Our trauma centres realign broken pelvises by hand through bone pins. It takes long, surgeons tire, and the bone slips back.
We want a multi-arm surgical robot system that does this at the operating table, built by our own equipment workshop.

1. Build 50 systems a year. The parts we make or have made should cost under 12,000 US dollars a system, bought units apart.
2. Move the loose half of the pelvis by a 5 mm bone pin: 16 kg or 160 N at the pin, 900 mm from the machine's root, placed within 2 mm of plan.
3. Hold the sound half by two 5 mm pins, 240 N at each. One hand must be able to set each holder.
4. Pull the leg with 300 N over 150 mm, never with more than 400 N. A 10 mm shift of the leg may change the pull by 100 N at most.
5. Carry a stereo camera, 591 x 103 x 106 mm and 1.7 kg, between 1.6 and 1.8 m high and 850 mm out from its stand.
6. Fit our tables: 25 x 10 mm rails along the side and across the foot end, centred 835 mm above the floor; table top at 878 mm.
7. The tool face follows ISO 9409-1-50-4-M6; monitors mount to VESA 100.
8. Each floor unit rolls, and stands within 1,000 x 750 mm. The whole system weighs at most 450 kg without the table. No floor unit tips under 150 N at 1.5 m (IEC 60601-1).
9. Supply is 230 V, 1,000 W. Bone pins need 4 mm of creepage to the machine's metal.
10. After a stop or power cut everything holds, and staff can free the patient by hand.
11. Surfaces are wiped with disinfectant, and saline gets spilled.
12. We are a machine and sheet-metal shop with two fitters. No single tool may cost over 3,000 dollars, and printed parts may measure at most 380 mm.

## Design

**What the pins ask of the machine**

The loose half needs six powered axes. With links of 478 and 360 mm and the pin √(120² + 246²) = 274 mm from the first wrist axis, the arm reaches 1,112 mm from its shoulder. The load alone then asks 160 N x 1.112 m = 178 Nm of the shoulder, 160 x 0.634 = 101 Nm of the elbow and 160 x 0.274 = 44 Nm of the wrist. With the arm's own weight I estimate 285, 136 and 48 Nm.

A holder with two 300 mm links, stretched, has its pin 728 mm from its base ball. There 240 N makes 175 Nm.

**Powered where it moves, locked where it holds**

The sound half only has to stay put. Two more powered arms, each on a 211 kg cart, would add 422 kg and break the mass limit. So one powered arm moves, and two hand-set arms that lock hold. These hang on the table's side rail, so they move with the patient.

The powered arm could hang there too, but 285 Nm on a rail 25 mm high is a prying force of 285 / 0.025 = 11 kN. It gets a cart. The camera gets another, because it must stand where it sees the pins. Traction hooks onto the foot-end rail.

**Six joints from one pattern**

A planetary gearbox with 3 arc-minutes of play would move the pin 1.0 mm at full reach, half the 2 mm allowed, from one joint. I use hollow 100:1 strain wave units in three sizes, with an absolute encoder on each output.

| | Shoulder | Elbow | Wrist |
|---|---|---|---|
| Needed, stretched | 285 Nm | 136 Nm | 48 Nm |
| Reducer, rated / peak | 137 / 330 | 67 / 150 | 24 / 54 |
| Motor needed before losses / rated | 2.85 / 2.4 Nm | 1.36 / 1.4 | 0.48 / 0.75 |

Full load at full stretch is therefore short-time work. Each output runs in its reducer's crossed roller bearing. The upper arm tube, 108 mm across with an 8 mm wall, sees about 5 MPa at its shallow ring grooves, so stiffness sets its size.

A sprung bolt catches a star wheel on the motor shaft. The star slips between linings: 2 faces x 0.3 x 180 N x 33 mm = 3.6 Nm, or 360 Nm at the large joint. That is above the 285 Nm it must hold, and it spares the bolt a hard stop.

The housings are sand-cast A356. A die would break the tool limit, and milling a hollow T from solid wastes most of the block. Casting asks for machining stock only on seats, port and rim. Flanges, shafts and link tubes are turned from 6061. Lids are sintered PA12.

**Locking three joints with one screw**

Each holder has a ball at its base, a cone clutch at the elbow and a ball at the wrist. Hand knobs would need three tightenings while the bone is held. Air at 0.6 MPa in the 41 mm bore gives only 1,320 mm² x 0.6 = 0.8 kN.

Instead, a geared motor turns a roller screw of 1 mm lead: 12.5 kN x 1 mm / 2π = 2.0 Nm before friction, against 3 Nm rated. The screw presses the base ball. Its reaction runs through rods and two ramps to the elbow and the wrist. I estimate 150, 180 and 75 Nm of hold. Separate springs give each joint enough drag to bear the arm while it is being set.

Rods and wedges are hardened 42CrMo4, because the whole force crosses small ramps. The link tubes are 7075. The covers are sintered, since moulds for six shapes would not pay at 100 arms a year.

**A pull that forgives the leg**

A winch on a plain rope would change its pull sharply with every shift of the leg. A 16 x 5 ball screw drives a carriage that pulls the rope through a coil spring and a load cell. The spring's rate is 79,000 x 3⁴ / (8 x 21³ x 11) = 7.9 N/mm. At 300 N it uses up 34 mm of the 200 mm stroke. The motor's pulley slips at 0.3 Nm: 0.3 x 2π / 0.005 x 0.9 = 339 N.

**Keeping tall carts upright**

Both bases are sand-cast iron: cheap mass, placed low. On them stand welded steel frames with rolled aluminium hoods.

The camera boom reaches 948 mm from the column at its steepest and more when level. A gas strut carries it. With the castors 25 mm further in, its cart would right itself with an estimated 239 Nm against 150 N x 1.5 m = 225 Nm, only 6% in hand. As built it weighs about 171 kg and has at least 239 + 167 x 9.81 x 0.025 = 280 Nm.

For the arm cart I take the castors trailing inward. Stretched sideways, the load and the 33 kg arm, whose own weight makes 107 Nm about the cart's middle, tip it with 160 x 0.93 + 107 - 33 x 9.81 x 0.183 = 197 Nm; the 178 kg below the arm holds it with 178 x 9.81 x 0.183 = 320 Nm. On castors alone that would leave 123 Nm against the push's 225. So four electric floor supports stand 280 mm off the cart's middle line, under bars cast onto the base, and leave (211 x 9.81 + 160) x 0.28 - 285 = 339 Nm. They also take out the castors' play. The controller moves the arm only after all four load switches have tripped.

**Parting the patient from the metal**

The gripper sits on a phenolic disc with shouldered PEEK bushes. The shortest path there is 1.5 + 4 = 5.5 mm, round a bush's head. The holders' discs are 5 mm thick. The arm's pin jaw opens sideways by hand, so its pin comes free without power or moving the arm. A holder's pin sits in a closed hole, and leaves with its grip once the holder is freed.

**Bought units and wiring**

Reducers, motors, bearings, screws, controller, monitors, camera and medical supplies are bought. One cable for 48 V and data runs through the joints' bores, so nothing hangs outside. Each cart has an isolating transformer. Cables between units have keyed plugs. Two stop relays in series cut traction and the permit to unlock; the brakes fall in.

**Building and opening it**

Bases and frames come first, then electrics and covers. Joints are built on the bench and stacked from the cart outward, each seam closed with radial screws under a rubber ring. Three screws open a joint's lid. The cart collars are in two parts, so the hoods come off with arm and shelf in place. The shelf and the traction cover, both over 500 mm long, are parted to fit the printer.

**Check against the brief**

1. Cost: not costed. Sand castings, printed covers and shared joint designs serve it.
2. Reach met: 1,112 mm. By estimate 160 N is within every reducer's peak, at the elbow by only 14 Nm and at the wrist by 6, but above its rating when stretched, so it cannot be held there for long. These margins and the motors' heating are still to be worked out. Between moves the brakes must relieve the motors; the reducers still bear it, but at rest and below their peak. The 2 mm is to be tested: 160 N across a 5 mm pin bend it by that much at about 60 mm from the bone, so the loose half needs a bought marker set close to the bone too.
3. 240 N: met by estimate up to 150 / 240 = 625 mm from the base ball, own weight apart; missed at full stretch, at about 206 N. A larger base ball must hold 175 Nm and the arm's weight. The U-shaped base also gives about 1 mm under 80 N, so 3 mm under 240 N; the controller therefore steers the arm by a bought marker set, clamped to one of the sound half's pins close to the bone. Setting force, estimated at 20 to 30 N: to be tested.
4. Traction: 300 N over 200 - 34 = 166 mm, to be tested, since the friction of seals and sheave must fit into the 39 N between this pull and the slip. The 400 N limit isn't shown while the drive pulls, since without losses the pulley slips at 377 N, only 6% below and before the clutch's scatter; it is missed if the leg draws away from the held drive, which slips only at 0.3 x 2π / (0.005 x 0.9) = 419 N. A force limiter at the shackle must pay out between 330 and 380 N. A 10 mm shift changes the spring's force by 79 N, but the 100 N limit is missed: as the rope reverses, the plain sheave adds about 2 x 0.2 x 1.41 x 300 x 4 / 13 = 52 N. It must get a ball bearing. The spring's stop comes after 50 mm, which leaves 50 - 34 = 16 mm at 300 N, where a stop after 40 mm would leave only 6.
5. Camera met: 1.52 to 1.90 m high; up to 1.8 m its middle can stand at least 890 mm out, whichever way it faces.
6. Rails met in size: both slots are 25.2 x 10.2 mm. But a stretched holder pries with 175 / 0.025 = 7.0 kN; the clamp is to be checked for that, and the buyer is to be asked whether the rail bears it.
7. Tool face met: four M6 on a 50 mm circle, a 31.5 mm recess and a 6 mm pin. Monitor mounts met: M4 at 100 x 100 mm.
8. Footprint met: with the castors swivelled out, about 900 x 670 mm for the arm cart and 780 x 710 mm for the camera cart. Mass: my 340 kg budget is overrun, since 211 + 171 + 22 + 10 = 414 kg. As drawn, that is an estimated 8% under the limit, too little to call it met: the larger balls, force limiter and friction brakes must fit into the 36 kg left; to be weighed. Tipping: met by estimate against the push's 225 Nm, with 339 Nm for the arm cart, its full load stretched sideways and its supports down, and 280 Nm for the camera cart; otherwise to be tested.
9. Power: usual work takes (350 + 168 + 216) / 0.9 = 816 W, which meets it. With the arm's 600 W supply fully loaded, peaks would reach 1,090 W and miss it. So that supply is limited to 400 W, 50 W above usual work, and the controller slows the arm before it gets there: (400 + 168 + 216) / 0.9 = 871 W, or 980 W if only 0.8 comes through, which meets it too. The friction brakes' coils must fit into those 50 W. Creepage met: 5 mm.
10. Holding: missed at first for the arm. Its star has six spokes, so the loaded shoulder can turn by up to 60° / 100 = 0.6°, or 12 mm at the pin, before the bolt catches. Friction brakes, which grip at any angle, must replace bolt and star. Traction holds: 300 x 0.005 / 2π = 0.24 Nm against the slip at 0.3. A locked holder needs its motor's brake to hold the screw's 2.0 Nm; the maker must confirm that torque. Freeing: met in layout, to be tested. The arm's brakes have no hand release, so staff open its jaws; a key frees a holder, and the snap shackle the leg.
11. Spills: seals, a foam apron and gaskets are there; to be tested. Wiping: the bare marker frame, handle blocks and handle plugs must be anodised; paints and plastics are to be tested with the centres' disinfectants.
12. Workshop limits: the largest printed part measures 336 mm, so that is met. Tool prices are not costed.

Two more weak spots remain. The lock board would overheat if its motor ran continuously. Its timer ends each run after 3 s, about twice the 500° / 360° per second = 1.4 s of a full travel; its heat at this short duty is still to be worked out. The snap ring on the large rotor shaft has only 1.2 mm of land, which I accept because it bears just the wave spring: 180 / (π x 58.8 x 1.2) = 0.8 MPa.

The model that follows lacks the larger base balls, the force limiter, the friction brakes, the sheave's bearing, the anodising and both bought marker sets. Next:

1. Size and draw the first three and add the rest, then test points 2, 3, 4, 6, 8, 9, 10 and 11 and the timer.
2. Then cost points 1 and 12 with these changes; release waits for both steps.

design.py (build123d, millimetres) builds the pieces and their assembly, and ends with product, the parts list, where each made piece names the folder of its shop programs. Its other words: bodies: what moves as one, the first standing still; joins: how the copies of a body hold; joints: a tree, each at 0 in the pose drawn; stops: copies that meet at the end of a range; loops: pins that close a linkage; couples: gears, screws, belts and cables; springs: their two ends; cables: drawn only; order: each copy with the way it comes from, and how far; show: about six seconds of the product at work; carries: the load of its use; yearly: how many are made in a year; spec: the ratings, loads, sizes and flows of such a product; drives: what moves each axis; tools: tool points with their payload. Part 1 of 7:

FILE: design.py
"""Pelvic fracture reduction robot: arm cart, navigation cart, two holding arms and a traction unit at an operating table."""

import math
from collections import defaultdict
from functools import cache
from types import SimpleNamespace as Sizes

from build123d import *


# ---- Threads and screws
PITCH = {2: 0.4, 2.5: 0.45, 3: 0.5, 4: 0.7, 5: 0.8, 6: 1, 8: 1.25, 10: 1.5, 12: 1.75}
CLEAR = {2: 2.4, 2.5: 2.9, 3: 3.4, 4: 4.5, 5: 5.5, 6: 6.6, 8: 9, 10: 11, 12: 13.5}
CAP_HEAD = {2: 3.8, 2.5: 4.5, 3: 5.5, 4: 7, 5: 8.5, 6: 10, 8: 13, 10: 16}
BUTTON_HEAD = {3: 5.7, 4: 7.6, 5: 9.5, 6: 10.5}
KEY = {2: 1.5, 2.5: 2, 3: 2.5, 4: 3, 5: 4, 6: 5, 8: 6, 10: 8}
NUT_FLATS, NUT_HIGH, NUT_CROWN = {4: 7, 6: 10, 8: 13}, {4: 3.2, 6: 5.2, 8: 6.8}, {6: 7, 8: 9.2}  # ISO 4032 M4, ISO 7040 M6 and M8
SINK = 2.24  # countersunk head over thread diameter
RECESS = 0.3  # countersunk heads lie this far under the face
PLAY = 0.03  # on the radius of a spigot or glued seat
TIGHT = 0.03  # on the radius of a pressed seat
DOWEL_TIGHT = 0.03  # holes are reamed so much under a pressed dowel
LEAD_HOLE = 7.6  # takes a grommet for thin leads
LEAD_IN = 0.5

# ---- Six-axis arm
SHOULDER_HEIGHT, UPPER_ARM, FOREARM = 180.7, 478.4, 360
UPPER_ARM_ASIDE, FOREARM_ASIDE, WRIST_ASIDE = 176, 39, 174.15
WRIST_LINK, TOOL_LINK = 119.85, 116.55
ARM_HEADING, UPPER_ARM_SLOPE, FOREARM_SLOPE, WRIST_SLOPE, TOOL_ANGLE = 192.7, 62, -45, 87, 69
SEAM_GAP = 1  # between a port and the housing that turns in front of it
BAND_DEPTH = 1.5
LID_SLOPE, LID_WALL, GASKET, GASKET_GAP = 12, 3, 3, 2
# A joint's heights count from its output face toward its lid
LARGE = Sizes(name="Large", r=76, wall=4.5, nose=83, port=UPPER_ARM_ASIDE - 83 - SEAM_GAP, port_r=74.5, socket=67, band=11, seam_m=4, seam_n=8, lid=27, lid_r=10,
              gear=32, flange_r=71, flange_t=11, bolt_r=66, body_r=57.5, seat=22, back=54.5, inlet=61.5, bore=36, shaft=44, out_r=48.5, out_bolt_r=36, m=5, n=12,
              in_r=27, in_bolt_r=22, in_m=4, in_n=6, gear_grams=(3060, 900, 400), rated=137, peak=330, speed=120,
              stator=100, stack=15, coil=6, gap=75, rotor=62, torque=2.4, motor_grams=(255, 255, 177), bearing=(60, 78, 10), steady=(40, 52, 7), slip_force=180, post_r=55, post=45, cable=5)
MEDIUM = Sizes(name="Medium", r=60, wall=4, nose=66, port=UPPER_ARM_ASIDE - FOREARM_ASIDE - 66 - SEAM_GAP, port_r=58.5, socket=52, band=11, seam_m=4, seam_n=6, lid=21, lid_r=8,
               gear=25, flange_r=55, flange_t=9, bolt_r=51, body_r=45, seat=18, back=45.5, inlet=51.5, bore=29, shaft=35, out_r=38, out_bolt_r=28.5, m=4, n=8,
               in_r=21, in_bolt_r=17.75, in_m=3, in_n=4, gear_grams=(1428, 420, 200), rated=67, peak=150, speed=180,
               stator=85, stack=13, coil=5.5, gap=63, rotor=51, torque=1.4, motor_grams=(164, 171, 120), bearing=(45, 58, 7), steady=(30, 42, 7), slip_force=115, post_r=46.5, post=25, cable=4)
SMALL = Sizes(name="Small", r=46, wall=3.5, nose=62, port=WRIST_LINK - 62 - SEAM_GAP, port_r=45, socket=39.5, band=9, seam_m=3, seam_n=6, lid=20, lid_r=6,
              gear=17, flange_r=40.5, flange_t=7, bolt_r=37, body_r=32, seat=17, back=45.5, inlet=52.5, bore=19, shaft=24, out_r=27, out_bolt_r=20, m=3, n=6,
              in_r=16, in_bolt_r=12.75, in_m=3, in_n=4, gear_grams=(680, 200, 120), rated=24, peak=54, speed=180,
              stator=70, stack=10, coil=5, gap=51, rotor=40, torque=0.75, motor_grams=(89, 106, 72), bearing=(35, 47, 7), steady=(20, 32, 7), slip_force=55, post_r=38.2, post=18, cable=3)
WRIST_ONE = Sizes(**{**vars(SMALL), "nose": WRIST_ASIDE - FOREARM_ASIDE - SMALL.port - SEAM_GAP})  # the same insides under a longer barrel
OUTPUT_FACE, OUTPUT_WEB = -3, 5
SEAT_RING, CAN_FLOOR, SHAFT_WEB, PILOT = 10, 3, 4, 2
STAR_T, STAR_TEETH, TRACK_T, BOARD_T, PHASE_PITCH = 2, 6, 3, 1.6, 6
# The brake's bolt drops between square spokes. A wave spring presses the star between two linings, the upper one through a plate whose tabs key it to the shaft.
# They slip at 3.6, 1.7 and 0.63 N m: 1.2 to 1.3 times what the stretched arm and its payload ask, and at most 95 N on the bolt.
SPOKE, BOLT_D, BOLT_DROP = 5, 4, 4
TRACK_HUB, LINING_T, WAVE_T, CLIP_T, CLIP_DEPTH = 0.5, 1, 1.5, 0.8, 0.6  # the snap ring bears only the wave spring: under 1 MPa in the land beyond its groove
STAR_AT = TRACK_T + 2 * TRACK_HUB + LINING_T  # this and the next heights count from the end plate's top
PRESSER_T, TAB_WIDE, TAB_DEEP, TAB_PLAY = 0.5, 3.8, 1, 0.2
PRESSER_AT = STAR_AT + STAR_T + LINING_T
CLIP_AT = PRESSER_AT + PRESSER_T + WAVE_T
SHAFT_END, HUB_COLLAR, TUBE_END, LIP = 12, (11.5, 13), 14.5, 1
SOLENOID, READER = (15, 10, 2 * STAR_AT + STAR_T), (8, 10, HUB_COLLAR[1] + TRACK_T)  # radial, across, high
SOLENOID_ANGLE, READER_ANGLE, POST_ANGLE, LEAD_ANGLE, LUG, NOTCH_R = 240, 120, 60, 30, 8.5, 8
for size in LARGE, MEDIUM, SMALL, WRIST_ONE:
    size.inner = size.r - size.wall
    size.collar = size.inner - 1.3
    size.spigot = size.band + 1
    size.stack_at = size.inlet + SHAFT_WEB + 1
    size.plate_at = size.stack_at + size.stack + size.coil + 1
    size.plate_top = size.plate_at + size.bearing[2]
    size.board_at = size.plate_top + size.post
    size.board_r = min(size.post_r + 6, size.inner - 0.5)
    size.star_r = size.bearing[1] / 2 + 1
    size.root_r = size.star_r - BOLT_DROP
    size.rim_at = size.nose + size.port_r + 2 - size.r * math.tan(math.radians(LID_SLOPE))
FOOT_R, FOOT_T, FOOT_BOLT_R, FOOT_BORE = 95, 12, 85, 62  # four M8 on 170, two pins of 8
FOOT_HEIGHT = SHOULDER_HEIGHT - LARGE.nose - SEAM_GAP
UPPER_TUBE = Sizes(r=54, bore=46, length=UPPER_ARM - LARGE.port - MEDIUM.port, ends=(LARGE, MEDIUM), flares=(24, 8))
TUBE_LINES, TUBE_LINE = (44, 76), (1, 0.5)  # two ring seams above the shoulder: wide, deep
FORE_TUBE = Sizes(r=42.5, bore=34.5, length=FOREARM - MEDIUM.port - SMALL.port, ends=(MEDIUM, SMALL), flares=(18, 5))
# Tool: distances from the last joint's output face
TOOL_FACE = TOOL_LINK - SMALL.nose
TOOL_FLOOR, SENSOR_AT, SENSOR_T, SENSOR_R, SENSOR_BOLT_R = 16, 21, 20, 38, (18, 33)
ISO_R, ISO_BOLT_R, ISO_RECESS, ISO_DEPTH = 31.5, 25, 31.5, 6  # ISO 9409-1-50-4-M6
HUB_R, HUB_FROM, HUB_TO, HUB_SCREW_AT = 49, 11, 73, 30
INSULATOR_TO, COUPLER_T, COUPLER_R, COUPLER_TO = 86, 8, 16, 144
STEM_D, HEAD_R, HEAD_TO, BONE_PIN = 14, 13, 190, 5
# The arm lines up with the first bone pin, which the head's jaw holds with 600 N along it. Two collars turn on the stem, and a pair of jaws swivels on each:
# they aim two rods at the other two pins, where couplings join them. At 6 N m one screw locks a collar (20 N m), its swivel (6 N m) and its rod (1000 N).
# All jaws are open at the side: slackened, they let pin and rods go, without power and with the arm where it stands.
JAW_WIDE, JAW_T, JAW_HEEL, JAW_LAND, JAW_LIP, JAW_PINCH, JAW_M = 12, 7, 10, 4.2, 1.5, 0.25, 6
SNUG_HALF, SNUG_END, SNUG_SCREW_X, SNUG_SLIT, SNUGS_AT = 11, 18, 11.5, 1.5, (156, 169)
HEAD_FROM = HEAD_TO - JAW_WIDE
FIXATOR_D, FIXATOR_LONG = 8, 200  # external fixator rod
SENSOR_PILOT, SENSOR_PIN_R, BUSH_HEAD, BUSH_DEEP = 20, (18, 22), 4, 5  # the bushes give 5.5 mm of creepage at the screws' heads, and 6 at their shanks
KNOB_AT, CONE_M, CONE_STUD, CONE_TIP = 126, 8, 14, 2  # a knob's cone point seats in the stem and presses it to the far wall: no play, and 22 N m before it eases
MARKER_AT, MARKER_POST, MARKER_T, MARKER_SPIGOT, MARKER_PIN_Y = 128, 77, 3, (8, 7), 7
MARKER_TIPS = [(-52, 10), (-14, 28), (46, 8), (8, -24)]  # their six distances differ by 5 mm and more, so that the tracker tells them apart

# ---- Carts: the origin is on the floor under the arm or column, x points to the front
FRONT, REAR, HALF_WIDTH, SHOULDER_R, SHEET = 78, -340, 145, 55, 2
CASTOR_TOP, BASE_TOP, TIP_TOP, LEG_HALF, BASE_DRAFT, BASE_WEB = 150, 220, 182, 35, 2, 20
BASE_LEDGE, BASE_BROW_R, BASE_EDGE_R = 20, 150, 6
MIDDLE = (FRONT + REAR) / 2
FRONT_ARCH, REAR_ARCH, ARCH_OPENING, ARCH_PROUD, GROOVE = 24, 12, 100, 2.5, 3
POST, POST_WALL, POST_Y, FLOOR_T, DECK_T, TRAY_T = 30, 5, 115, 10, 12, 4  # frame
FRAME_HALF, FLOOR_TOP = POST_Y + POST / 2, BASE_TOP + FLOOR_T
TRAY_Z, TRAY_SCREWS_Z, CABLE_HOLE = (245, 665), (290, 640), (-195, 0)
TRANSFORMER, TRANSFORMER_AT = (200, 100, 200), Pos(MIDDLE, -78, FLOOR_TOP)  # a toroid 175 x 80 on edge, across from the tray, whose weight it balances
TRANSFORMER_FOOT, TERMINAL_BOX_X, TERMINAL_BOX_HIGH = (20, 80, 3), (-85, -45), 18
PANEL_HALF, PANEL_FLAT, PANEL_DROP, PANEL_R = 130, 108, 14, 42
BULGE_ANGLE, BULGE_ROOT_R, BULGE_LAND = 27, 20, 3
BULGE_R = (PANEL_FLAT - (BULGE_ROOT_R + SHEET) * math.sin(math.radians(BULGE_ANGLE)) - BULGE_LAND * math.cos(math.radians(BULGE_ANGLE))) / math.sin(math.radians(BULGE_ANGLE))
VENT_D, VENT_PITCH, VENT_COLUMNS, VENT_ROWS, VENT_Z, SLOT_Z = 5, 13, 12, 11, 280, 450
BAND_HIGH, BAND_DROP, BAND_RIBS, BAND_T, RIB_T = 107, 87, 14, 2, 1
TONGUE_HALF, TONGUE_DROP, TONGUE_T = 56, 150, 4
HANDLE_D, HANDLE_WALL, HANDLE_R, HANDLE_X, HANDLE_DROP, HANDLE_HIGH, HANDLE_HOLES = 22, 2, 45, -400, 35, 145, (14, 42)
FAN, FAN_T, FAN_PITCH, FAN_Z, INLET_AT, STOP_Z = 120, 25, 105, 480, (-60, 290), 640
STOP_M, PANEL_NUT, WELL_X, WELL_R, WELL_DEEP = 22, 5, -262, 36, 24  # the arm cart's stop button stands in a well in the hood
M12_PLUG = Sizes(m=12, body=16, tail=15, flange=20, face=4, room=9, insert=8.4, grip=20, long=46)  # circular connectors, IEC 61076-2
M8_PLUG = Sizes(m=8, body=11, tail=8, flange=14, face=3, room=7, insert=5.4, grip=12, long=32)
SOCKETS = [("Network", -15, 290), ("Holder", 15, 290), ("Holder", 45, 290), ("Traction", 75, 290), ("Link", 0, 322)]  # each kind has its own key
EARTH_AT, STUD_M = (-240, 390), 4
WHEEL_D, WHEEL_TRAIL, WHEEL_GAP, WHEEL_WIDE = 125, 42, 26, 24
SUPPORT_AT, SUPPORT_D, SUPPORT_LIFT, SUPPORT_STROKE = (168, 280), 76, 28, 40
SUPPORT_BAR = (30, 30)  # half its width, and its height
ARM_PLATE_T = 20
# Spills on the arm cart: an O-ring shuts the collar round the foot; under it a foam apron grips the foot, covers the hood's notch and sheds onto the hood,
# whose edges stand on sponge strips in the arches' grooves
APRON_T, APRON_LAP, FOOT_SEAL_D, FOOT_CORD, FOOT_GAP, FOOT_SEAL_Z, HOOD_SEAL_T = 2, 10, 148, 3, 0.4, 866, 2
COLLAR_SEAM, COLLAR_TIE, COLLAR_LUG, INSERT = 0.3, (90, 863), 22, (5, 8)  # the collars are in two parts, so that the hoods come off with arm and shelf in place
EAR = 10
# Units on a tray: name, middle (x, z), width, height, depth
ARM_CART = Sizes(name="Arm cart", at=(1137, 466), heading=195, top=855, slope=8.5, deck=767, castors=(340, 225), waist=(262, 188), roots=(88, 170), pocket=(170, 90),
                 sockets=SOCKETS, collar_r=104, collar_top=872, collar_gap=0.75 * APRON_T, groove=GROOVE + 1, hole=LARGE.port_r + 1.5,
                 units=[("Arm controller", -72, 474, 168, 451, 150), ("Backup battery", -240, 320, 110, 120, 80), ("Power supply", -240, 480, 97, 159, 44)])
# The navigation cart weighs 171 kg. With its castors trailing inward and the boom level on the low side, 280 N m right it, against 225 from a push of 150 N at 1.5 m (IEC 60601-1)
NAV_CART = Sizes(name="Nav cart", at=(-755, -200), heading=-22, top=772, slope=6, deck=690, castors=(280, 245), waist=(266, 156), roots=(105, 150), pocket=(170, 90),
                 sockets=SOCKETS[::4], collar_r=72, collar_top=782, collar_gap=0.1, groove=GROOVE, hole=46,
                 units=[("Computer", -72, 530, 168, 250, 88), ("Battery", -72, 325, 168, 130, 88), ("Power supply", -240, 480, 97, 159, 44), ("Network switch", -240, 615, 100, 70, 28)])
STOP_BOARD, STOP_BOARD_AT, STOP_BOARD_LIFT, KEYPAD_X = (130, 100), (-240, 625), 6, -350
STOP_PLUGS = {**{name: (x, 41) for name, x in [("button", -44), ("link", -29), ("keypad", -15), ("controller", 13), ("fan", 41)]},
              **{name: (-42 + 21 * k, -41) for k, name in enumerate(["supply", "holder 1", "holder 2", "traction", "supports"])}}

# ---- Column, shelf and monitors, in the navigation cart's frame
COLUMN, COLUMN_R, COLUMN_WALL, COLUMN_TOP, PLUG, CAP_T = 70, 18, 4, 1580, 50, 6
COLUMN_INLET_Z, SLEEVE_WALL = 420, 13
BRACKET_X, BRACKET_HALF, BRACKET_Z, BRACKET_SCREWS_Z = -184, 24, 826, (838, 864)
SHELF_Z, SHELF_PLATE_T, SHELF_LINE, SHELF_TOP, HUB_TOP, SHELF_WALL = 880, 5, 906, 938, 980, 3
SHELF_NOSE, SHELF_SEAM, SHELF_END, GRIP_END, SHELF_HALF = 58, -200, -410, -500, 168
SHELF_SCREWS = [(x, y) for x, half in ((-130, 40), (-250, 100), (-350, 100)) for y in (-half, half)]
MOUSE_AT = (-340, -85)
RODS_AT, COUPLINGS_AT = [(-300, -50), (-285, -50)], [(-376, -32), (-344, -32)]  # the gripper's rods and couplings wait here until the pins are set
SWIVEL_AT, SWIVEL_LUG, SWIVEL_REACH, VESA, VESA_T = (60, -14), 16, 38, 100, 4  # VESA 100
MAIN_MONITOR = Sizes(width=606, height=360, z=1290, side=0, swivel=-31, span=(-20, 66))
REAR_MONITOR = Sizes(width=520, height=305, z=1244, side=180, swivel=0, span=(-79, 28))
MONITOR_T, MONITOR_HUMP, CAMERA_Z = 18, 26, 1493
# ---- Boom
BOOM_HEADING, BOOM_LINK, BOOM_HIGH, BOOM_WIDE, LIFT_SLOPE, LIFT_ARM = 0, 340, 74, 36, 30, 624
PIN_D, PIN_BORE, PIN_SEAT, PIN_FREE, PIN_GROOVE_AT, BUSH_D, BUSH_L, BUSH_FLANGE = 20, 11, 30, 54, 27, 23, 15, 1.5
PIN_ROOT_R, PIN_GROOVE, PIN_LOCK_AT, KEEPER_D = 7.5, 6.4, -22, 4
BUSH_OVER = BUSH_D + 0.05  # a wrapped bush before it is pressed in
KNUCKLE_R, KNUCKLE_HIGH, LIFT_AT, HEAD_R_POST, HEAD_AT, DROP = 25, 101, (58, 49), 20, 52, 88
TONGUE_R, TONGUE_WIDE, FORK, LINK_DROP = 24.5, 36, 24, 18
LIFT_TUBE, LIFT_WALL, LIFT_R, LIFT_COLLAR, SPRING_AT = (45, 60), 3, 8, 3.5, 258
STRUT_OUT, STRUT_STROKE = 269.5, 50  # fully out, the strut fits its two pins with the arm raised to 38 degrees, and so goes in and comes out unloaded
TIE_T, TIE_WIDE, EYE = 6, 11, 10
DISC_T, DISC_SEAT = 3, 1  # friction discs, squeezed by a sixth between knuckle and arm
SWIVEL_MOST, SWIVEL_STOP_R = 160, 19.3  # a pin in a hidden groove spares the cable
SPRING_Y = FORK / 2 - 0.2 - EYE / 2
PAN_HEADING, PAN_HIGH, TILT_AT, TILT, TILT_LUG = -51, 135, (75, -20), 18, 14
# The tilt's axle is screwed through the bracket and jammed there by a lock nut. Disc springs press two fibre washers with 720 N: 2.6 N m against 0.8 of the tracker's weight
TILT_M, TILT_HALF, TILT_WASHER_T, WASHER_T, TILT_SPRING_T = 6, 6, 1, 1.6, 2.7
TILT_EYE_R, TILT_KNOB, TILT_KNOB_STUD = 11, (24, 5), 20  # a knob on top bears on the axle's plain shank, and locks the aim against a knock
TILT_MOST, TILT_STOP_R = 26, 18  # a pin in a wide hole ends the tilt at level and here
TRACKER, TRACKER_AT = (591, 103, 106), (45, -68)  # width, height, depth; its middle from the tilt axis
LASER_D, LASER_Z = 12, -20  # the sunk window of the tracker's aiming laser
TRACKER_ROWS = [(0, 106, 103), (110, 104, 99), (200, 98, 86), (262, 88, 74), (286, 66, 56), (295.5, 26, 24)]  # from the middle: depth, height

TABLE_AT, TABLE_HEADING, TABLE_GRAMS = (-490, -393), 32, 160000
TABLE_X, TABLE_HALF, TABLE_TOP, TABLE_T, DRAPE_T, DRAPE_HEM = (25, 1525), 238, 878, 68, 2, 465
RAIL, RAIL_R, RAIL_Z, RAIL_Y, END_RAIL_X, RAIL_STUD = (10, 25), 3, 835, 255, 8, 11  # side rail 25 x 10
# ---- Holding arms: a link's origin is the middle of its ball, z runs to the elbow, y along the elbow's axis. Insides
HOLD_LINK, HOLD_ASIDE, BALL_R, BALL_Z, BALL_SWING = 300, 56, 25, 940, 35
HOLDERS = [Sizes(name="holder 1", post=(320, 312), u_turn=1, heading=52, slope=-23, fold=170, clear=40, wrist=(0, -10, 0), tilt=(-30, 35), lean=(-35, 30), cover="Wrist bulb"),
           Sizes(name="holder 2", post=(1257, 312), u_turn=-1, heading=233, slope=-29, fold=163, clear=-21, wrist=(0, 30, -45), tilt=(-8, 55), lean=(-15, 15), cover="Handle bulb")]
U_D, U_R, U_LOW, U_HEAD = 32, 48, 610, 35  # the U gives about 1 mm at the pin under an arm's share of 80 N, and bears the locked ball's 150 N m with 50 MPa
CLAMP_LONG, CLAMP_Y, CLAMP_Z, CLAMP_SCREWS_Z, RAIL_PLAY = 60, (-11, 52), (-85, 25), (15, -30, -70), 0.1
CLAMP_AXIS, CLAMP_SLIT, CLAMP_SCREW_X = (-8, 28), 2, 19
NECK_R, COLLAR_R, COLLAR_Z, SHANK_D, SHANK_L = 10, 16, (-64, -58), 20, 40
CHUCK_R, CHUCK_Z, CHUCK_BOLT_R, GRIP_D, GRIP_END_Z, PIN_LONG = 18, (-78, -57), 13, 10, -140, 200
# A laminate disc and four bushes part the chuck, and with it the patient, from the arm and the table: 5 mm of creepage
WRIST_FLANGE_Z, CHUCK_BUSH_D, CHUCK_BUSH_DEEP = (-52, -45), 6, 2
SOCKET_R, SOCKET_Z, SEAT_ANGLE, SOCKET_M, FINE, SOCKET_KEY_Z, KEY_SLOT = 29, (-12, 36), 20, 52, 1.5, 28, (7, 5.1)
HOLD_TUBE_R, HOLD_BORE_R, HOLD_TUBE_AT, HOLD_BORE_TO, PUSH_D, PUSH_TIP = 23, 20.5, 20, 232, 12, 5.5
ELBOW_R, ELBOW_Y, ELBOW_EYE_R, ELBOW_EYE_Y, SEAT_PIN_R = 26, (-22, 26), 25, (-12.5, 12), 16.5
WEDGE_R, WEDGE_Y, WEDGE_NECK, DRAW_M, ELBOW_SPRING_T = 10, (-11.5, 4.5), 12, 8, 2.9
WEDGE_END = ELBOW_EYE_Y[0] - ELBOW_SPRING_T
POST_RAMP, FORE_RAMP = Sizes(angle=30, at=11), Sizes(angle=45, at=9.5)  # a ramp crosses its link's axis at this angle, so far short of the elbow's
CLUTCH_R, CLUTCH_ANGLE, CLUTCH_DEPTH = 22, 12, 8
# One roller screw in the post presses with 12.5 kN on the shoulder's ball and, through rods, wedges and the draw bolt, on the elbow's cones and the wrist's ball.
# With a friction of 0.15 on the greased ramps and in their bores, 11.6 kN reach the elbow and 6.2 kN the wrist; the three hold 150, 180 and 75 N m.
# the short rod hangs free, and both ramps, far over their jamming angle of 17 degrees, let go. Each joint's drag comes from a spring that bears on its own tube,
# past rods and ramps: 11 N m at the shoulder, 9 at the elbow and at most 2.5 at the wrist. The arm bears its own weight, and a hand moves it with 20 to 30 N.
DRAG_RING_Z, DRAG_ANGLE, DRAG_SPRING = (10, 15), 30, (50, 42)
PISTON_Z, CUP_ANGLE, ROD_SEAT, THRUST_T = (16, 38), 50, 3, 4
ROLLER_D, ROLLER_LEAD, ROLLER_END, ROLLER_NUT_D, ROLLER_NUT_Z, LOCK_SQUARE, RELEASE = 12, 1, 86, 26, (50, 81), 5.5, 500
NOSE_Z, KEY_Z, MOTOR_Z, MOTOR_D, MOTOR_L, MOTOR_BOLT_R, CAP_WEB = 60, 68, 93, 36, 112, 14, 10
SLEEVE_TOP = MOTOR_Z + MOTOR_L + 2.5
MOTOR_PLUG, MOTOR_PLUG_Z, MOTOR_PLUG_R, SOCKET_WALL, WINDOW_D = (10, 5), 200.5, (12, 24.4), 1.5, 16  # the motor's socket faces a window in the tube, under the post's lid
SHELL_FROM, BARREL_R, BARREL_END, CAP_D = 80, 29, -28, 27
SHELL_SECTIONS = [(SHELL_FROM, 54, 54, 26), (150, 52, 52, 25), (225, 52, 51, 24.5), (268, 54, 52, 21), (HOLD_LINK, 57, 53, 14)]  # height: across, along, corner
SHELL_SCREWS_Z, SHELL_SCREW_R, SEAM_LINE, BARREL_SEAM = (92, 262), 27, (0.8, 0.5), 14  # seam lines: wide, deep
WIRE_WAY, ELBOW_WIRE = (24.8, 3.5), (27, 25)  # a channel along each link; radius and angle of its way on through the barrel
LOCK_SOCKET_AT, BUTTON_D, BUTTON_DEEP = (-43, 0, 92), 8, 7
LOCK_BOARD, LOCK_BOARD_AT, POD_X, LOCK_LAMP_Z, LOCK_LAMP_D, BOARD_PAD = (22, 54), (25, 110), -36, 108, 3, (10, 30, 3)
POST_LID_X, POST_LID_Z, POST_LID_GAP, POST_LID_SCREWS_Z, POST_LID_ANGLE, LID_WAY = -15, (SHELL_FROM, 250), 0.3, (92, 240), 38, (24.7, 8)
# ---- Traction unit: x toward the table from its foot end. Insides
TRACTION_Y, TRACTION_HALF, TRACTION_Z, STEP_Z, STEP_X, TOWER_X, COVER_T = -130, 78, (352, 892), 607, -184, -76, 3
SPINE_X, SPINE_HALF, SPINE_Z = (-13, -3), 74.8, (357, 887)
WIRE_HOLE, SUPPLY_HOLE, SUPPLY_X = (-30, 420), (0, 400), -130
COVER_SCREWS_Z, BACK_BOX = (380, 585, 630, 790), (43, 62, (372, 580))
SCREW_AT, SCREW_Z, SCREW_THREAD, STROKE, LEAD = (-42, 30), 480, 275, 200, 5
GUIDE_Y, GUIDE_Z, GUIDE_HIGH, GUIDE_HOLES = -20, (490, 770), 28, 5
CARRIAGE_Z, CARRIAGE_T, PULL_Y = 700, 40, -56
DRIVE_T, STEPPER_X, STEPPER, BELT_Z, PULLEY_R, BELT_WIDE = 20, -134.5, (57, 120), 429, 16, 10
BELT_SET, RACE_TIGHT, SWITCH_HIGH = 0.75, 0.01, 14  # the stepper shifts so far each way to tension the belt
CELL_T, COIL, ROD_D, GIVE = 12, Sizes(outer=24, wire=3, turns=11, free=104, fitted=100), 8, 50
SHEAVE_R, SHEAVE_Z, ROPE_D, SHACKLE_X = 13, 868.5, 3, 260
ROPE_SLOT, EYE_NUT_HIGH, HOOK_LONG = 8, 36, 50  # through the slot the rope rises free from its sheave, up to 70 degrees
SLIP_TORQUE, SLIP_FORCE = 0.3, 340  # the motor's pulley slips before the spring reaches its stop at 420 N


UP, DOWN = (Align.CENTER, Align.CENTER, Align.MIN), (Align.CENTER, Align.CENTER, Align.MAX)
CUT = Mode.SUBTRACT
X, Y, Z = Vector(1, 0, 0), Vector(0, 1, 0), Vector(0, 0, 1)


def sin(angle):
    return math.sin(math.radians(angle))


def cos(angle):
    return math.cos(math.radians(angle))


def tan(angle):
    return math.tan(math.radians(angle))


def polar(r, angle, z=0):
    return Vector(r * cos(angle), r * sin(angle), z)


def facing(point, outward):
    """A place on a face: holes and screws go in against its z."""
    return Plane(point, z_dir=outward).location


def circle_of(r, count, z=0, start=0, outward=Z):
    return [facing(polar(r, start + 360 * k / count, z), outward) for k in range(count)]


def round_about(r, count, z=0, start=0):
    """Places on the rim of a cylinder, looking outward."""
    return [facing(polar(r, start + 360 * k / count, z), polar(1, start + 360 * k / count)) for k in range(count)]


def outline(*corners):
    """A face through corners (x, y); a third number rounds that corner, or chamfers it if it is negative."""
    points, edges, marks = [Vector(c[0], c[1]) for c in corners], [], []
    for k, (p, corner) in enumerate(zip(points, corners)):
        a, b = (points[k - 1] - p).normalized(), (points[(k + 1) % len(points)] - p).normalized()
        size, half = corner[2] if len(corner) > 2 else 0, a.get_angle(b) / 2
        back = size / tan(half) if size > 0 else -size
        marks.append((p + a * back, p + b * back))
        if size > 0:
            edges.append(Edge.make_three_point_arc(marks[-1][0], p + (a + b).normalized() * (size / sin(half) - size), marks[-1][1]))
        elif size:
            edges.append(Edge.make_line(*marks[-1]))
    edges += [Edge.make_line(a[1], b[0]) for a, b in zip(marks, marks[1:] + marks[:1]) if (a[1] - b[0]).length > 1e-6]
    face = Face(Wire.combine(edges)[0])
    return face if face.normal_at().Z > 0 else -face


def turned(*corners, at=Location(), mode=Mode.ADD):
    """Revolves a half section (radius, height) about the z of a place."""
    revolve(at * (Plane.XZ * outline(*corners)), Axis(at.position, Plane(at).z_dir), mode=mode)


def slab(plane, start, end, *corners, mode=Mode.ADD):
    """Extrudes an outline drawn in a plane, between two distances from it."""
    extrude(plane.offset(start) * outline(*corners), end - start, dir=plane.z_dir, mode=mode)


def block(x, y, z, r=0, along=Plane.XY, mode=Mode.ADD):
    """A box between limits, with the corners rounded that run square to a plane."""
    a, b = (along.to_local_coords(Vector(*p)) for p in zip(x, y, z))
    slab(along, min(a.Z, b.Z), max(a.Z, b.Z), (a.X, a.Y, r), (b.X, a.Y, r), (b.X, b.Y, r), (a.X, b.Y, r), mode=mode)


def tube(outer, inner, low, high, at=Location(), mode=Mode.ADD):
    turned((inner, low), (outer, low), (outer, high), (inner, high), at=at, mode=mode)


def drilled(spots, d, depth):
    with Locations(*spots):
        Cylinder(d / 2, depth, align=DOWN, mode=CUT)


def tapped(spots, m, depth):
    """Blind threads, with three pitches of core hole under them."""
    drilled(spots, m, depth)
    drilled(spots, m - PITCH[m], depth + 3 * PITCH[m])


def countersunk(spots, m, depth):
    drilled(spots, CLEAR[m], depth)
    mouth = SINK * m / 2 + RECESS
    with Locations(*spots):
        Cone(CLEAR[m] / 2, mouth, mouth - CLEAR[m] / 2, align=DOWN, mode=CUT)


def raised(spots, height):
    return [spot * Pos(0, 0, height) for spot in spots]


def threads(spots, m, depth, male=False, pitch=None):
    return [{"male": male, "d": m, "pitch": pitch or PITCH[m], "from": spot.position, "to": (spot * Pos(0, 0, -depth)).position} for spot in spots]


# ---- Standard parts
def key_socket(m, top, depth):
    with BuildSketch(Plane.XY.offset(top)) as key:
        RegularPolygon(KEY[m] / 2, 6, major_radius=False)
    extrude(key.sketch, -depth, mode=CUT)


@cache
def make_cap_screw(m, length):
    with BuildPart() as screw:
        turned((0, -length), (m / 2, -length, -0.1 * m), (m / 2, 0), (CAP_HEAD[m] / 2, 0), (CAP_HEAD[m] / 2, m, -0.1 * m), (0, m))
        key_socket(m, m, 0.55 * m)
    return screw.part


@cache
def make_button_screw(m, length):
    r = BUTTON_HEAD[m] / 2
    with BuildPart() as screw:
        turned((0, -length), (m / 2, -length, -0.1 * m), (m / 2, 0), (r, 0), (r, 0.1 * m), (0.85 * r, 0.3 * m), (0.5 * r, 0.55 * m), (0, 0.55 * m))
        key_socket(m, 0.55 * m, 0.35 * m)
    return screw.part


@cache
def make_sunk_screw(m, length):
    with BuildPart() as screw:
        turned((0, -length), (m / 2, -length, -0.1 * m), (m / 2, -(SINK - 1) * m / 2), (SINK * m / 2, 0), (0, 0))
        key_socket(m, 0, 0.4 * m)
    return screw.part


@cache
def make_set_screw(m, length):
    with BuildPart() as screw:
        turned((0, -length), (m / 2, -length, -0.15 * m), (m / 2, 0), (0, 0))
        drilled([Location()], m / 2, m / 2)
    return screw.part


@cache
def make_nut(m):
    with BuildPart() as nut:
        with BuildSketch():
            RegularPolygon(NUT_FLATS[m] / 2, 6, major_radius=False)
            Circle(m / 2, mode=CUT)
        extrude(amount=NUT_HIGH[m])
    return nut.part


def make_lock_nut(m):
    r = 0.47 * NUT_FLATS[m]
    with BuildPart() as nut:
        add(make_nut(m))
        turned((m / 2, NUT_HIGH[m]), (r, NUT_HIGH[m]), (r, NUT_CROWN[m], -0.8), (m / 2, NUT_CROWN[m]))
    return nut.part


@cache
def make_dowel(d, length):
    with BuildPart() as pin:
        turned((0, 0), (d / 2, 0, -LEAD_IN), (d / 2, length, -LEAD_IN), (0, length))
    return pin.part


def make_hardened_dowel(d, length):
    return make_dowel(d, length)


def make_spring_pin(d, length):
    with BuildPart() as pin:
        turned((0.32 * d, 0), (d / 2 + TIGHT, 0, -LEAD_IN), (d / 2 + TIGHT, length, -LEAD_IN), (0.32 * d, length))
        block((0, d), (-0.3, 0.3), (0, length), mode=CUT)
    return pin.part


def make_lead_grommet():
    r = LEAD_HOLE / 2
    with BuildPart() as bush:
        turned((r - 0.6, 0.5), (r + 0.5, 0.5), (r + 0.5, 0), (r, 0), (r, -7), (r - 0.6, -7))
    return bush.part


def wing_knob(m, length, point, size):
    """Three wings on a hub, with a threaded stud toward -z."""
    with BuildPart() as knob:
        turned((0, -length), (m / 2, -length, -point), (m / 2, 0), (size, 0), (size, 2.4 * size, 0.4 * size), (0, 2.4 * size))
        with BuildSketch(Plane.XY.offset(size)):
            with PolarLocations(1.8 * size, 3):
                SlotOverall(3.8 * size, 1.2 * size)
        extrude(amount=1.1 * size)
    return knob.part


@cache
def make_wing_knob(m, length):
    return wing_knob(m, length, 0.1 * m, m)


def make_cone_knob():
    return wing_knob(CONE_M, CONE_STUD, CONE_TIP, 6)


def cone_seat(spot):
    """The countersink in a stem that takes a knob's cone point."""
    drilled([spot], 3.2, 4.5)
    with Locations(spot):
        Cone(1.6, CONE_M / 2, CONE_M / 2 - 1.6, align=DOWN, mode=CUT)


@cache
def ring(outer, inner, height):
    with BuildPart() as part:
        tube(outer / 2, inner / 2, 0, height)
    return part.part


# ---- Joint modules
def port_place(s):
    """The end face of a housing's side port, with z looking out of it."""
    return Plane((s.port, 0, s.nose), x_dir=Z, z_dir=X).location


def rim_place(s):
    return Pos(0, 0, s.rim_at) * Rot(0, -LID_SLOPE, 0)


def seam_spots(s, r=None):
    """The radial screws of a port, in the frame of its end face."""
    return round_about(r or s.port_r - BAND_DEPTH, s.seam_n, 0.4 - s.band / 2, 180 / s.seam_n)


def socket(s, at, clear=2):
    """Machines a port: seat for a spigot, groove for the seam ring."""
    turned((0, 0), (s.socket + LEAD_IN, 0), (s.socket, -LEAD_IN), (s.socket, -s.spigot - 1), (0, -s.spigot - 1), at=at, mode=CUT)
    tube(s.port_r + clear, s.port_r - BAND_DEPTH, -s.band, 0, at, CUT)
    countersunk([at * spot for spot in seam_spots(s)], s.seam_m, s.port_r - s.socket)


def gear_spots(s, z):
    return circle_of(s.bolt_r, s.n, z, 180 / s.n, -Z)


def output_spots(s, z):
    return circle_of(s.out_bolt_r, s.n, z, 0, -Z)


def input_spots(s, z):
    return circle_of(s.in_bolt_r, s.in_n, z)


def can_spots(s, z):
    return circle_of(s.stator / 2 - 6.5, 4, z, 45)


def post_spots(s, z):
    return circle_of(s.post_r, 3, z, POST_ANGLE)


def solenoid_place(s):
    return Rot(0, 0, SOLENOID_ANGLE) * Pos(s.star_r + 1.5 + SOLENOID[0] / 2, 0, s.plate_top)


def reader_place(s):
    return Rot(0, 0, READER_ANGLE) * Pos(s.star_r + 0.5 + READER[0] / 2, 0, s.plate_top)


def lug_spots(place, z):
    return [place * Pos(0, side * LUG, z) for side in (-1, 1)]


def housing_skin(s, stock=0):
    """Barrel and side port, with stock on the three faces that are machined."""
    with BuildPart() as skin:
        tube(s.r, 0, -stock, 3 * s.nose)
        split(bisect_by=Plane(rim_place(s)).offset(stock), keep=Keep.BOTTOM)
        tube(s.port_r, 0, -s.port, stock, port_place(s))
    return skin.part


def housing_room(s):
    """The hollow that the core leaves behind the reducer's seat and in the side port."""
    with BuildPart() as room:
        tube(s.socket - 1.5, 0, -s.port, 1, port_place(s))
        tube(s.r, 0, 0, s.seat + SEAT_RING, mode=CUT)
        turned((0, s.seat + SEAT_RING), (s.inner, s.seat + SEAT_RING, 2.5), (s.inner, s.nose + s.r + 20), (0, s.nose + s.r + 20))
    return room.part


def make_housing(s):
    with BuildPart() as housing:
        add(housing_skin(s))
        add(housing_room(s), mode=CUT)
        turned((0, 0), (s.inner, 0), (s.inner, s.seat), (s.body_r + LEAD_IN, s.seat), (s.body_r, s.seat + LEAD_IN), (s.body_r, s.seat + SEAT_RING), (0, s.seat + SEAT_RING), mode=CUT)
        drilled(gear_spots(s, s.seat), s.m, SEAT_RING)
        socket(s, port_place(s), 14)
    return housing.part


def make_lid(s):
    rim, top = Plane(rim_place(s)).offset(GASKET_GAP), Plane(rim_place(s)).offset(s.lid)
    with BuildPart() as skin:
        tube(s.r - 0.5, 0, 0, 3 * s.nose)
        split(bisect_by=top, keep=Keep.BOTTOM)
        fillet(skin.faces().filter_by(GeomType.PLANE).sort_by(Axis.Z)[-1].edges(), s.lid_r)
    with BuildPart() as room:
        tube(s.r - 0.5 - LID_WALL, 0, 0, 3 * s.nose)
        split(bisect_by=top.offset(-LID_WALL), keep=Keep.BOTTOM)
        fillet(room.faces().filter_by(GeomType.PLANE).sort_by(Axis.Z)[-1].edges(), s.lid_r - LID_WALL)
        with Locations(*post_spots(s, s.board_at + BOARD_T)):  # bosses that hold the board down
            Cylinder(4.8, s.nose, align=UP, mode=CUT)
    with BuildPart() as lid:
        add(skin.part)
        add(room.part, mode=CUT)
        split(bisect_by=rim, keep=Keep.TOP)
        with Locations(*post_spots(s, s.board_at + BOARD_T)):
            Cylinder(4.1, s.rim_at + s.post_r * tan(LID_SLOPE) - s.board_at, align=UP)
            Cylinder(CLEAR[3] / 2, s.nose, align=UP, mode=CUT)
        with Locations(*post_spots(s, lid_screw_at(s))):
            Cylinder(3.1, s.nose, align=UP, mode=CUT)
    return lid.part


def lid_screw_at(s):
    return s.board_at + BOARD_T + 5


def make_gasket(s):
    with BuildPart() as gasket:
        with BuildSketch():
            Ellipse((s.r - 0.4) / cos(LID_SLOPE), s.r - 0.4)
            Ellipse((s.r - 3.5) / cos(LID_SLOPE), s.r - 3.5, mode=CUT)
        extrude(amount=GASKET)
    return gasket.part


def make_seam_ring(s):
    with BuildPart() as band:
        inner, outer = s.port_r - BAND_DEPTH - 0.25, s.port_r + 0.5  # stretched over its groove
        turned((inner, -s.band), (outer, -s.band, 0.5), (outer, SEAM_GAP - 0.2, 0.5), (inner, SEAM_GAP - 0.2))
    return band.part


def make_output_flange(s):
    low, web, pocket, hole = -SEAM_GAP - s.spigot, OUTPUT_FACE - OUTPUT_WEB, s.out_bolt_r + s.m + 1, s.bore / 2 - 1 + PLAY
    with BuildPart() as flange:
        turned((hole, web + LIP), (s.bore / 2 - 2, web + LIP), (s.bore / 2 - 2, web), (pocket, web), (pocket, low), (s.socket - PLAY, low, -LEAD_IN), (s.socket - PLAY, -SEAM_GAP), (s.collar, -SEAM_GAP), (s.collar, 2),
               (s.body_r + 1, 2), (s.body_r + 1, -0.7), (s.out_r + PLAY, -0.7, -0.3), (s.out_r + PLAY, OUTPUT_FACE), (hole, OUTPUT_FACE, -0.3))
        drilled(output_spots(s, web), CLEAR[s.m], OUTPUT_WEB)
        tapped([Pos(0, 0, -SEAM_GAP) * spot for spot in seam_spots(s, s.socket)], s.seam_m, 2 * s.seam_m + 1)
    return flange.part


def make_cable_tube(s):
    with BuildPart() as sleeve:
        tube(s.bore / 2 - 1, s.bore / 2 - 2, OUTPUT_FACE - OUTPUT_WEB + LIP, s.plate_top + TUBE_END)
    return sleeve.part


def make_encoder_hub(s):
    """Caps the cable tube, runs in a bearing in the rotor shaft, and carries the output's encoder ring."""
    seat, hole, mouth, (under, over) = s.steady[0] / 2, s.bore / 2 - 1 + PLAY, s.bore / 2 - 2, HUB_COLLAR
    low, top = under - s.steady[2], over + TRACK_T
    with BuildPart() as hub:
        turned((hole, low, -0.3), (seat - PLAY, low, -0.3), (seat - PLAY, under), (seat + 2, under), (seat + 2, over), (seat, over), (seat, top, -0.3), (mouth, top, 1.2), (mouth, TUBE_END), (hole, TUBE_END))
    return hub.part


def make_rotor_shaft(s):
    low, web, hollow = s.inlet - PILOT, s.inlet + SHAFT_WEB, s.steady[1] / 2 + PLAY
    seat, journal, groove, end = s.rotor / 2 - PLAY, s.bearing[0] / 2, s.plate_top + CLIP_AT + CLIP_T, s.plate_top + SHAFT_END
    with BuildPart() as shaft:
        turned((s.in_r + PLAY, low, -0.3), (seat + 2, low), (seat + 2, s.stack_at), (seat, s.stack_at), (seat, s.plate_at, -0.3), (journal, s.plate_at),
               (journal, end, -0.3), (hollow, end, -0.3), (hollow, web), (s.bore / 2, web), (s.bore / 2, s.inlet), (s.in_r + PLAY, s.inlet))
        tube(journal + 1, journal - CLIP_DEPTH, groove - 1, groove, mode=CUT)
        block((-TAB_WIDE / 2 - TAB_PLAY, TAB_WIDE / 2 + TAB_PLAY), (-journal - 1, journal + 1), (s.plate_top + PRESSER_AT - LINING_T, end), mode=CUT)
        drilled(input_spots(s, web), CLEAR[s.in_m] - 0.2, SHAFT_WEB)
    return shaft.part


def make_motor_can(s):
    seat, rim = s.stator / 2 + PLAY, s.post_r + 3.1
    with BuildPart() as can:
        turned((s.in_r + 5 + PLAY, s.back, -0.3), (seat + 2.5, s.back), (seat + 2.5, s.plate_at - 12), (rim, s.plate_at - 11), (rim, s.plate_at), (seat, s.plate_at, -LEAD_IN),
               (seat, s.stack_at), (seat - 1.5, s.stack_at), (seat - 1.5, s.back + CAN_FLOOR), (s.in_r + 5 + PLAY, s.back + CAN_FLOOR))
        countersunk(can_spots(s, s.back + CAN_FLOOR), 3, CAN_FLOOR)
        tapped(post_spots(s, s.plate_at), 3, 7)
    return can.part


def lead_hole(s, z):
    return polar((s.bearing[1] + s.stator) / 4 - 0.5, LEAD_ANGLE, z)


def make_end_plate(s):
    pilot, rim, seat = s.stator / 2, s.post_r + 3.1, s.bearing[1] / 2 + PLAY
    with BuildPart() as plate:
        turned((seat, s.plate_at), (pilot - 1.2, s.plate_at), (pilot - 1.2, s.plate_at - PILOT), (pilot, s.plate_at - PILOT), (pilot, s.plate_at),
               (rim, s.plate_at), (rim, s.plate_top, -LEAD_IN), (seat, s.plate_top, -0.3))
        drilled(post_spots(s, s.plate_top), CLEAR[3], s.bearing[2])
        drilled([Pos(lead_hole(s, s.plate_top))], LEAD_HOLE, s.bearing[2])  # motor leads
        tapped(lug_spots(solenoid_place(s), 0) + lug_spots(reader_place(s), 0), 3, 4.7)
    return plate.part


def make_brake_star(s):
    with BuildPart() as star:
        with BuildSketch() as plan:
            Circle(s.root_r)
            with PolarLocations(s.root_r, STAR_TEETH, SOLENOID_ANGLE + 180 / STAR_TEETH):
                Rectangle(3 * BOLT_DROP, SPOKE)
            Circle(s.star_r, mode=Mode.INTERSECT)
            fillet([v for v in plan.vertices() if abs(math.hypot(v.X, v.Y) - s.root_r) < 0.01], 0.5)
            Circle(s.bearing[0] / 2 + 0.05, mode=CUT)
        extrude(amount=STAR_T)
    return star.part


def make_brake_lining(s):
    return ring(2 * s.root_r, s.bearing[0] + 0.2, LINING_T)


def make_pressure_plate(s):
    with BuildPart() as plate:
        with BuildSketch():
            Circle(s.root_r)
            Circle(s.bearing[0] / 2 + TAB_PLAY, mode=CUT)
            with PolarLocations(s.bearing[0] / 2, 2, 90):
                Rectangle(2 * TAB_DEEP, TAB_WIDE)
        extrude(amount=PRESSER_T)
    return plate.part


def make_wave_spring(s):
    return ring(s.bearing[0] + 5.5, s.bearing[0] + 0.4, WAVE_T)


def make_retaining_ring(s):
    with BuildPart() as clip:
        tube(s.bearing[0] / 2 + 2.25, s.bearing[0] / 2 - CLIP_DEPTH, 0, CLIP_T)
        block((0, s.bearing[0]), (-2, 2), (0, CLIP_T), mode=CUT)
    return clip.part


def make_drive_board(s):
    with BuildPart() as board:
        with BuildSketch():
            Circle(s.board_r)
            Circle(s.bore / 2 - 2, mode=CUT)
            with Locations((s.board_r, 0)):  # the cable from the side port passes here
                Circle(NOTCH_R, mode=CUT)
            with PolarLocations(s.post_r, 3, POST_ANGLE):
                Circle(1.6, mode=CUT)
            with Locations(Pos(lead_hole(s, 0)) * Rot(0, 0, LEAD_ANGLE)), GridLocations(0, PHASE_PITCH, 1, 3):  # motor leads
                Circle(1.1, mode=CUT)
        extrude(amount=BOARD_T)
    return board.part


def make_standoff(s):
    with BuildPart() as post:
        with BuildSketch():
            RegularPolygon(2.5, 6, major_radius=False)
        extrude(amount=s.post)
        Cylinder(1.5, s.bearing[2] + 5, align=DOWN)
        drilled([Pos(0, 0, s.post)], 3, 7)
    return post.part

def make_reducer_housing(s):
    with BuildPart() as case:
        turned((s.out_r + 0.45, 0), (s.body_r - PLAY, 0, -0.8), (s.body_r - PLAY, s.seat - s.flange_t), (s.flange_r, s.seat - s.flange_t), (s.flange_r, s.seat), (s.body_r - PLAY, s.seat),
               (s.body_r - PLAY, s.back, -0.8), (s.in_r + 5, s.back), (s.in_r + 5, s.back + PILOT), (s.in_r + 0.45, s.back + PILOT), (s.in_r + 0.45, s.back), (s.shaft / 2 + 0.45, s.back),
               (s.shaft / 2 + 0.45, s.seat - 2), (s.out_r + 0.45, s.seat - 2))
        drilled(gear_spots(s, s.seat - s.flange_t), CLEAR[s.m], s.flange_t)
        drilled(can_spots(s, s.back), 3, 7)
    return case.part


def make_reducer_output(s):
    with BuildPart() as disc:
        turned((s.shaft / 2 + 0.45, OUTPUT_FACE), (s.out_r, OUTPUT_FACE, -0.5), (s.out_r, s.seat - 2.3), (s.shaft / 2 + 0.45, s.seat - 2.3))
        drilled(output_spots(s, OUTPUT_FACE), s.m, 2 * s.m + 1)
    return disc.part


def make_reducer_input(s):
    with BuildPart() as shaft:
        turned((s.bore / 2, OUTPUT_FACE + 1), (s.shaft / 2, OUTPUT_FACE + 1), (s.shaft / 2, s.back + 0.4), (s.in_r, s.back + 0.4), (s.in_r, s.inlet, -0.3), (s.bore / 2, s.inlet))
        drilled(input_spots(s, s.inlet), s.in_m, 5)
    return shaft.part


def make_stator_windings(s):
    with BuildPart() as coils:
        outer, inner, top = s.stator / 2 - 2.5, s.gap / 2, s.stack + s.coil
        turned((inner, -s.coil, 2), (outer, -s.coil, 2), (outer, 0), (inner + 3, 0), (inner + 3, s.stack), (outer, s.stack), (outer, top, 2), (inner, top, 2))
    return coils.part


def make_stator_iron(s):
    with BuildPart() as stack:
        tube(s.stator / 2, s.gap / 2 + 3, 0, s.stack)
    return stack.part


def make_rotor(s):
    return ring(s.gap - 1.2, s.rotor, s.stack)


def make_bearing_inner(bearing):
    return ring(bearing[0] + 4, bearing[0], bearing[2])


def make_bearing_outer(bearing):
    return ring(bearing[1], bearing[0] + 4.2, bearing[2])


def make_motor_track(s):
    """Its hub stands on the bearing's inner ring and backs the brake's lower lining."""
    bore, rim, top = s.bearing[0] / 2 + PLAY, s.star_r - 0.5, TRACK_HUB + TRACK_T
    with BuildPart() as track:
        turned((bore, 0), (bore + 1.9, 0), (bore + 1.9, TRACK_HUB), (rim, TRACK_HUB), (rim, top), (s.root_r, top), (s.root_r, top + TRACK_HUB), (bore, top + TRACK_HUB))
    return track.part


def make_output_track(s):
    return ring(2 * s.star_r - 1, s.steady[0] + 2 * PLAY, TRACK_T)


def lugged(sizes):
    with BuildPart() as case:
        Box(*sizes, align=UP)
        Box(6, 2 * LUG + 6, 2, align=UP)
        drilled(lug_spots(Location(), 2), CLEAR[3], 2)
    return case.part


def make_encoder_head():
    return lugged(READER)


def make_brake_solenoid():
    with BuildPart() as frame:
        add(lugged(SOLENOID))
        drilled([facing((-SOLENOID[0] / 2, 0, SOLENOID[2] / 2), -X)], BOLT_D + 0.1, SOLENOID[0] - 1)
    return frame.part


def make_brake_pin():
    with BuildPart() as plunger:
        tube(BOLT_D / 2, 0, -SOLENOID[0] / 2 - 1, SOLENOID[0] / 2 - 1, facing((0, 0, SOLENOID[2] / 2), X))
    return plunger.part


# ---- Foot, links and tool
def foot_spots(z):
    return circle_of(FOOT_BOLT_R, 4, z, 45)


def foot_pins(z):
    return circle_of(FOOT_BOLT_R, 2, z, 90)


def make_arm_foot():
    with BuildPart() as foot:
        turned((FOOT_BORE, 0), (FOOT_R, 0, -1), (FOOT_R, FOOT_T, -1), (LARGE.port_r, FOOT_T, 2), (LARGE.port_r, FOOT_HEIGHT), (FOOT_BORE, FOOT_HEIGHT))
        socket(LARGE, Pos(0, 0, FOOT_HEIGHT))
        drilled(foot_spots(FOOT_T), CLEAR[8], FOOT_T)
        drilled(foot_pins(FOOT_T), 8.05, FOOT_T)
    return foot.part


def link_tube(t):
    """Stands on the end face of one port and reaches to the next."""
    (a, b), top = t.ends, t.length
    with BuildPart() as link:
        turned((a.socket - 7, -a.spigot), (a.socket - PLAY, -a.spigot, -LEAD_IN), (a.socket - PLAY, 0), (a.port_r - BAND_DEPTH - 0.5, 0), (a.port_r - BAND_DEPTH - 0.5, SEAM_GAP),
               (a.port_r, SEAM_GAP), (a.port_r, 4), (t.r, 4 + t.flares[0], 10), (t.r, top - 4 - t.flares[1], 6), (b.port_r, top - 4), (b.port_r, top - SEAM_GAP),
               (b.port_r - BAND_DEPTH - 0.5, top - SEAM_GAP), (b.port_r - BAND_DEPTH - 0.5, top), (b.socket - PLAY, top), (b.socket - PLAY, top + b.spigot, -LEAD_IN),
               (t.bore, top + b.spigot), (t.bore, t.flares[0]), (a.socket - 7, 3))
        drilled(seam_spots(a, a.socket), a.seam_m, 7.5)
        drilled([Pos(0, 0, top) * Rot(180, 0, 0) * spot for spot in seam_spots(b, b.socket)], b.seam_m, b.socket - t.bore + 0.5)
    return link.part


def make_upper_arm_tube():
    wide, deep = TUBE_LINE
    with BuildPart() as link:
        add(link_tube(UPPER_TUBE))
        for z in TUBE_LINES:
            tube(UPPER_TUBE.r + 1, UPPER_TUBE.r - deep, z, z + wide, mode=CUT)
    return link.part


def make_forearm_tube():
    return link_tube(FORE_TUBE)


ELBOW_BEND_R = MEDIUM.port - MEDIUM.band
ELBOW_PORTS = [Plane((0, 0, MEDIUM.port), x_dir=X, z_dir=Z).location, Plane((MEDIUM.port, 0, 0), x_dir=Z, z_dir=X).location]


def elbow_body(r, beyond=0):
    """A quarter bend between two ports that look along +z and +x."""
    with BuildPart() as bend:
        with BuildSketch(Plane.XY.offset(ELBOW_BEND_R)):
            Circle(r)
        revolve(axis=Axis((ELBOW_BEND_R, 0, ELBOW_BEND_R), -Y), revolution_arc=90)
        for port in ELBOW_PORTS:
            tube(r, 0, -MEDIUM.band, beyond, port)
    return bend.part


def make_elbow_bend():
    with BuildPart() as elbow:
        add(elbow_body(MEDIUM.port_r))
        add(elbow_body(MEDIUM.socket - 1.5), mode=CUT)
        for port in ELBOW_PORTS:
            socket(MEDIUM, port)
    return elbow.part


def sensor_spots(side, z):
    return circle_of(SENSOR_BOLT_R[side], 4, z, 0, Z if side else -Z)


def sensor_pin(side, z):
    return facing(polar(SENSOR_PIN_R[side], 45 + 135 * side, z), Z if side else -Z)


def iso_spots(z):
    return circle_of(ISO_BOLT_R, 4, z, 45)


ISO_PIN = Pos(ISO_BOLT_R, 0, TOOL_FACE)


def hub_spots(r):
    return round_about(r, 2, HUB_SCREW_AT)


TOOL_PORT = Pos(0, 0, SEAM_GAP) * Rot(180, 0, 0)
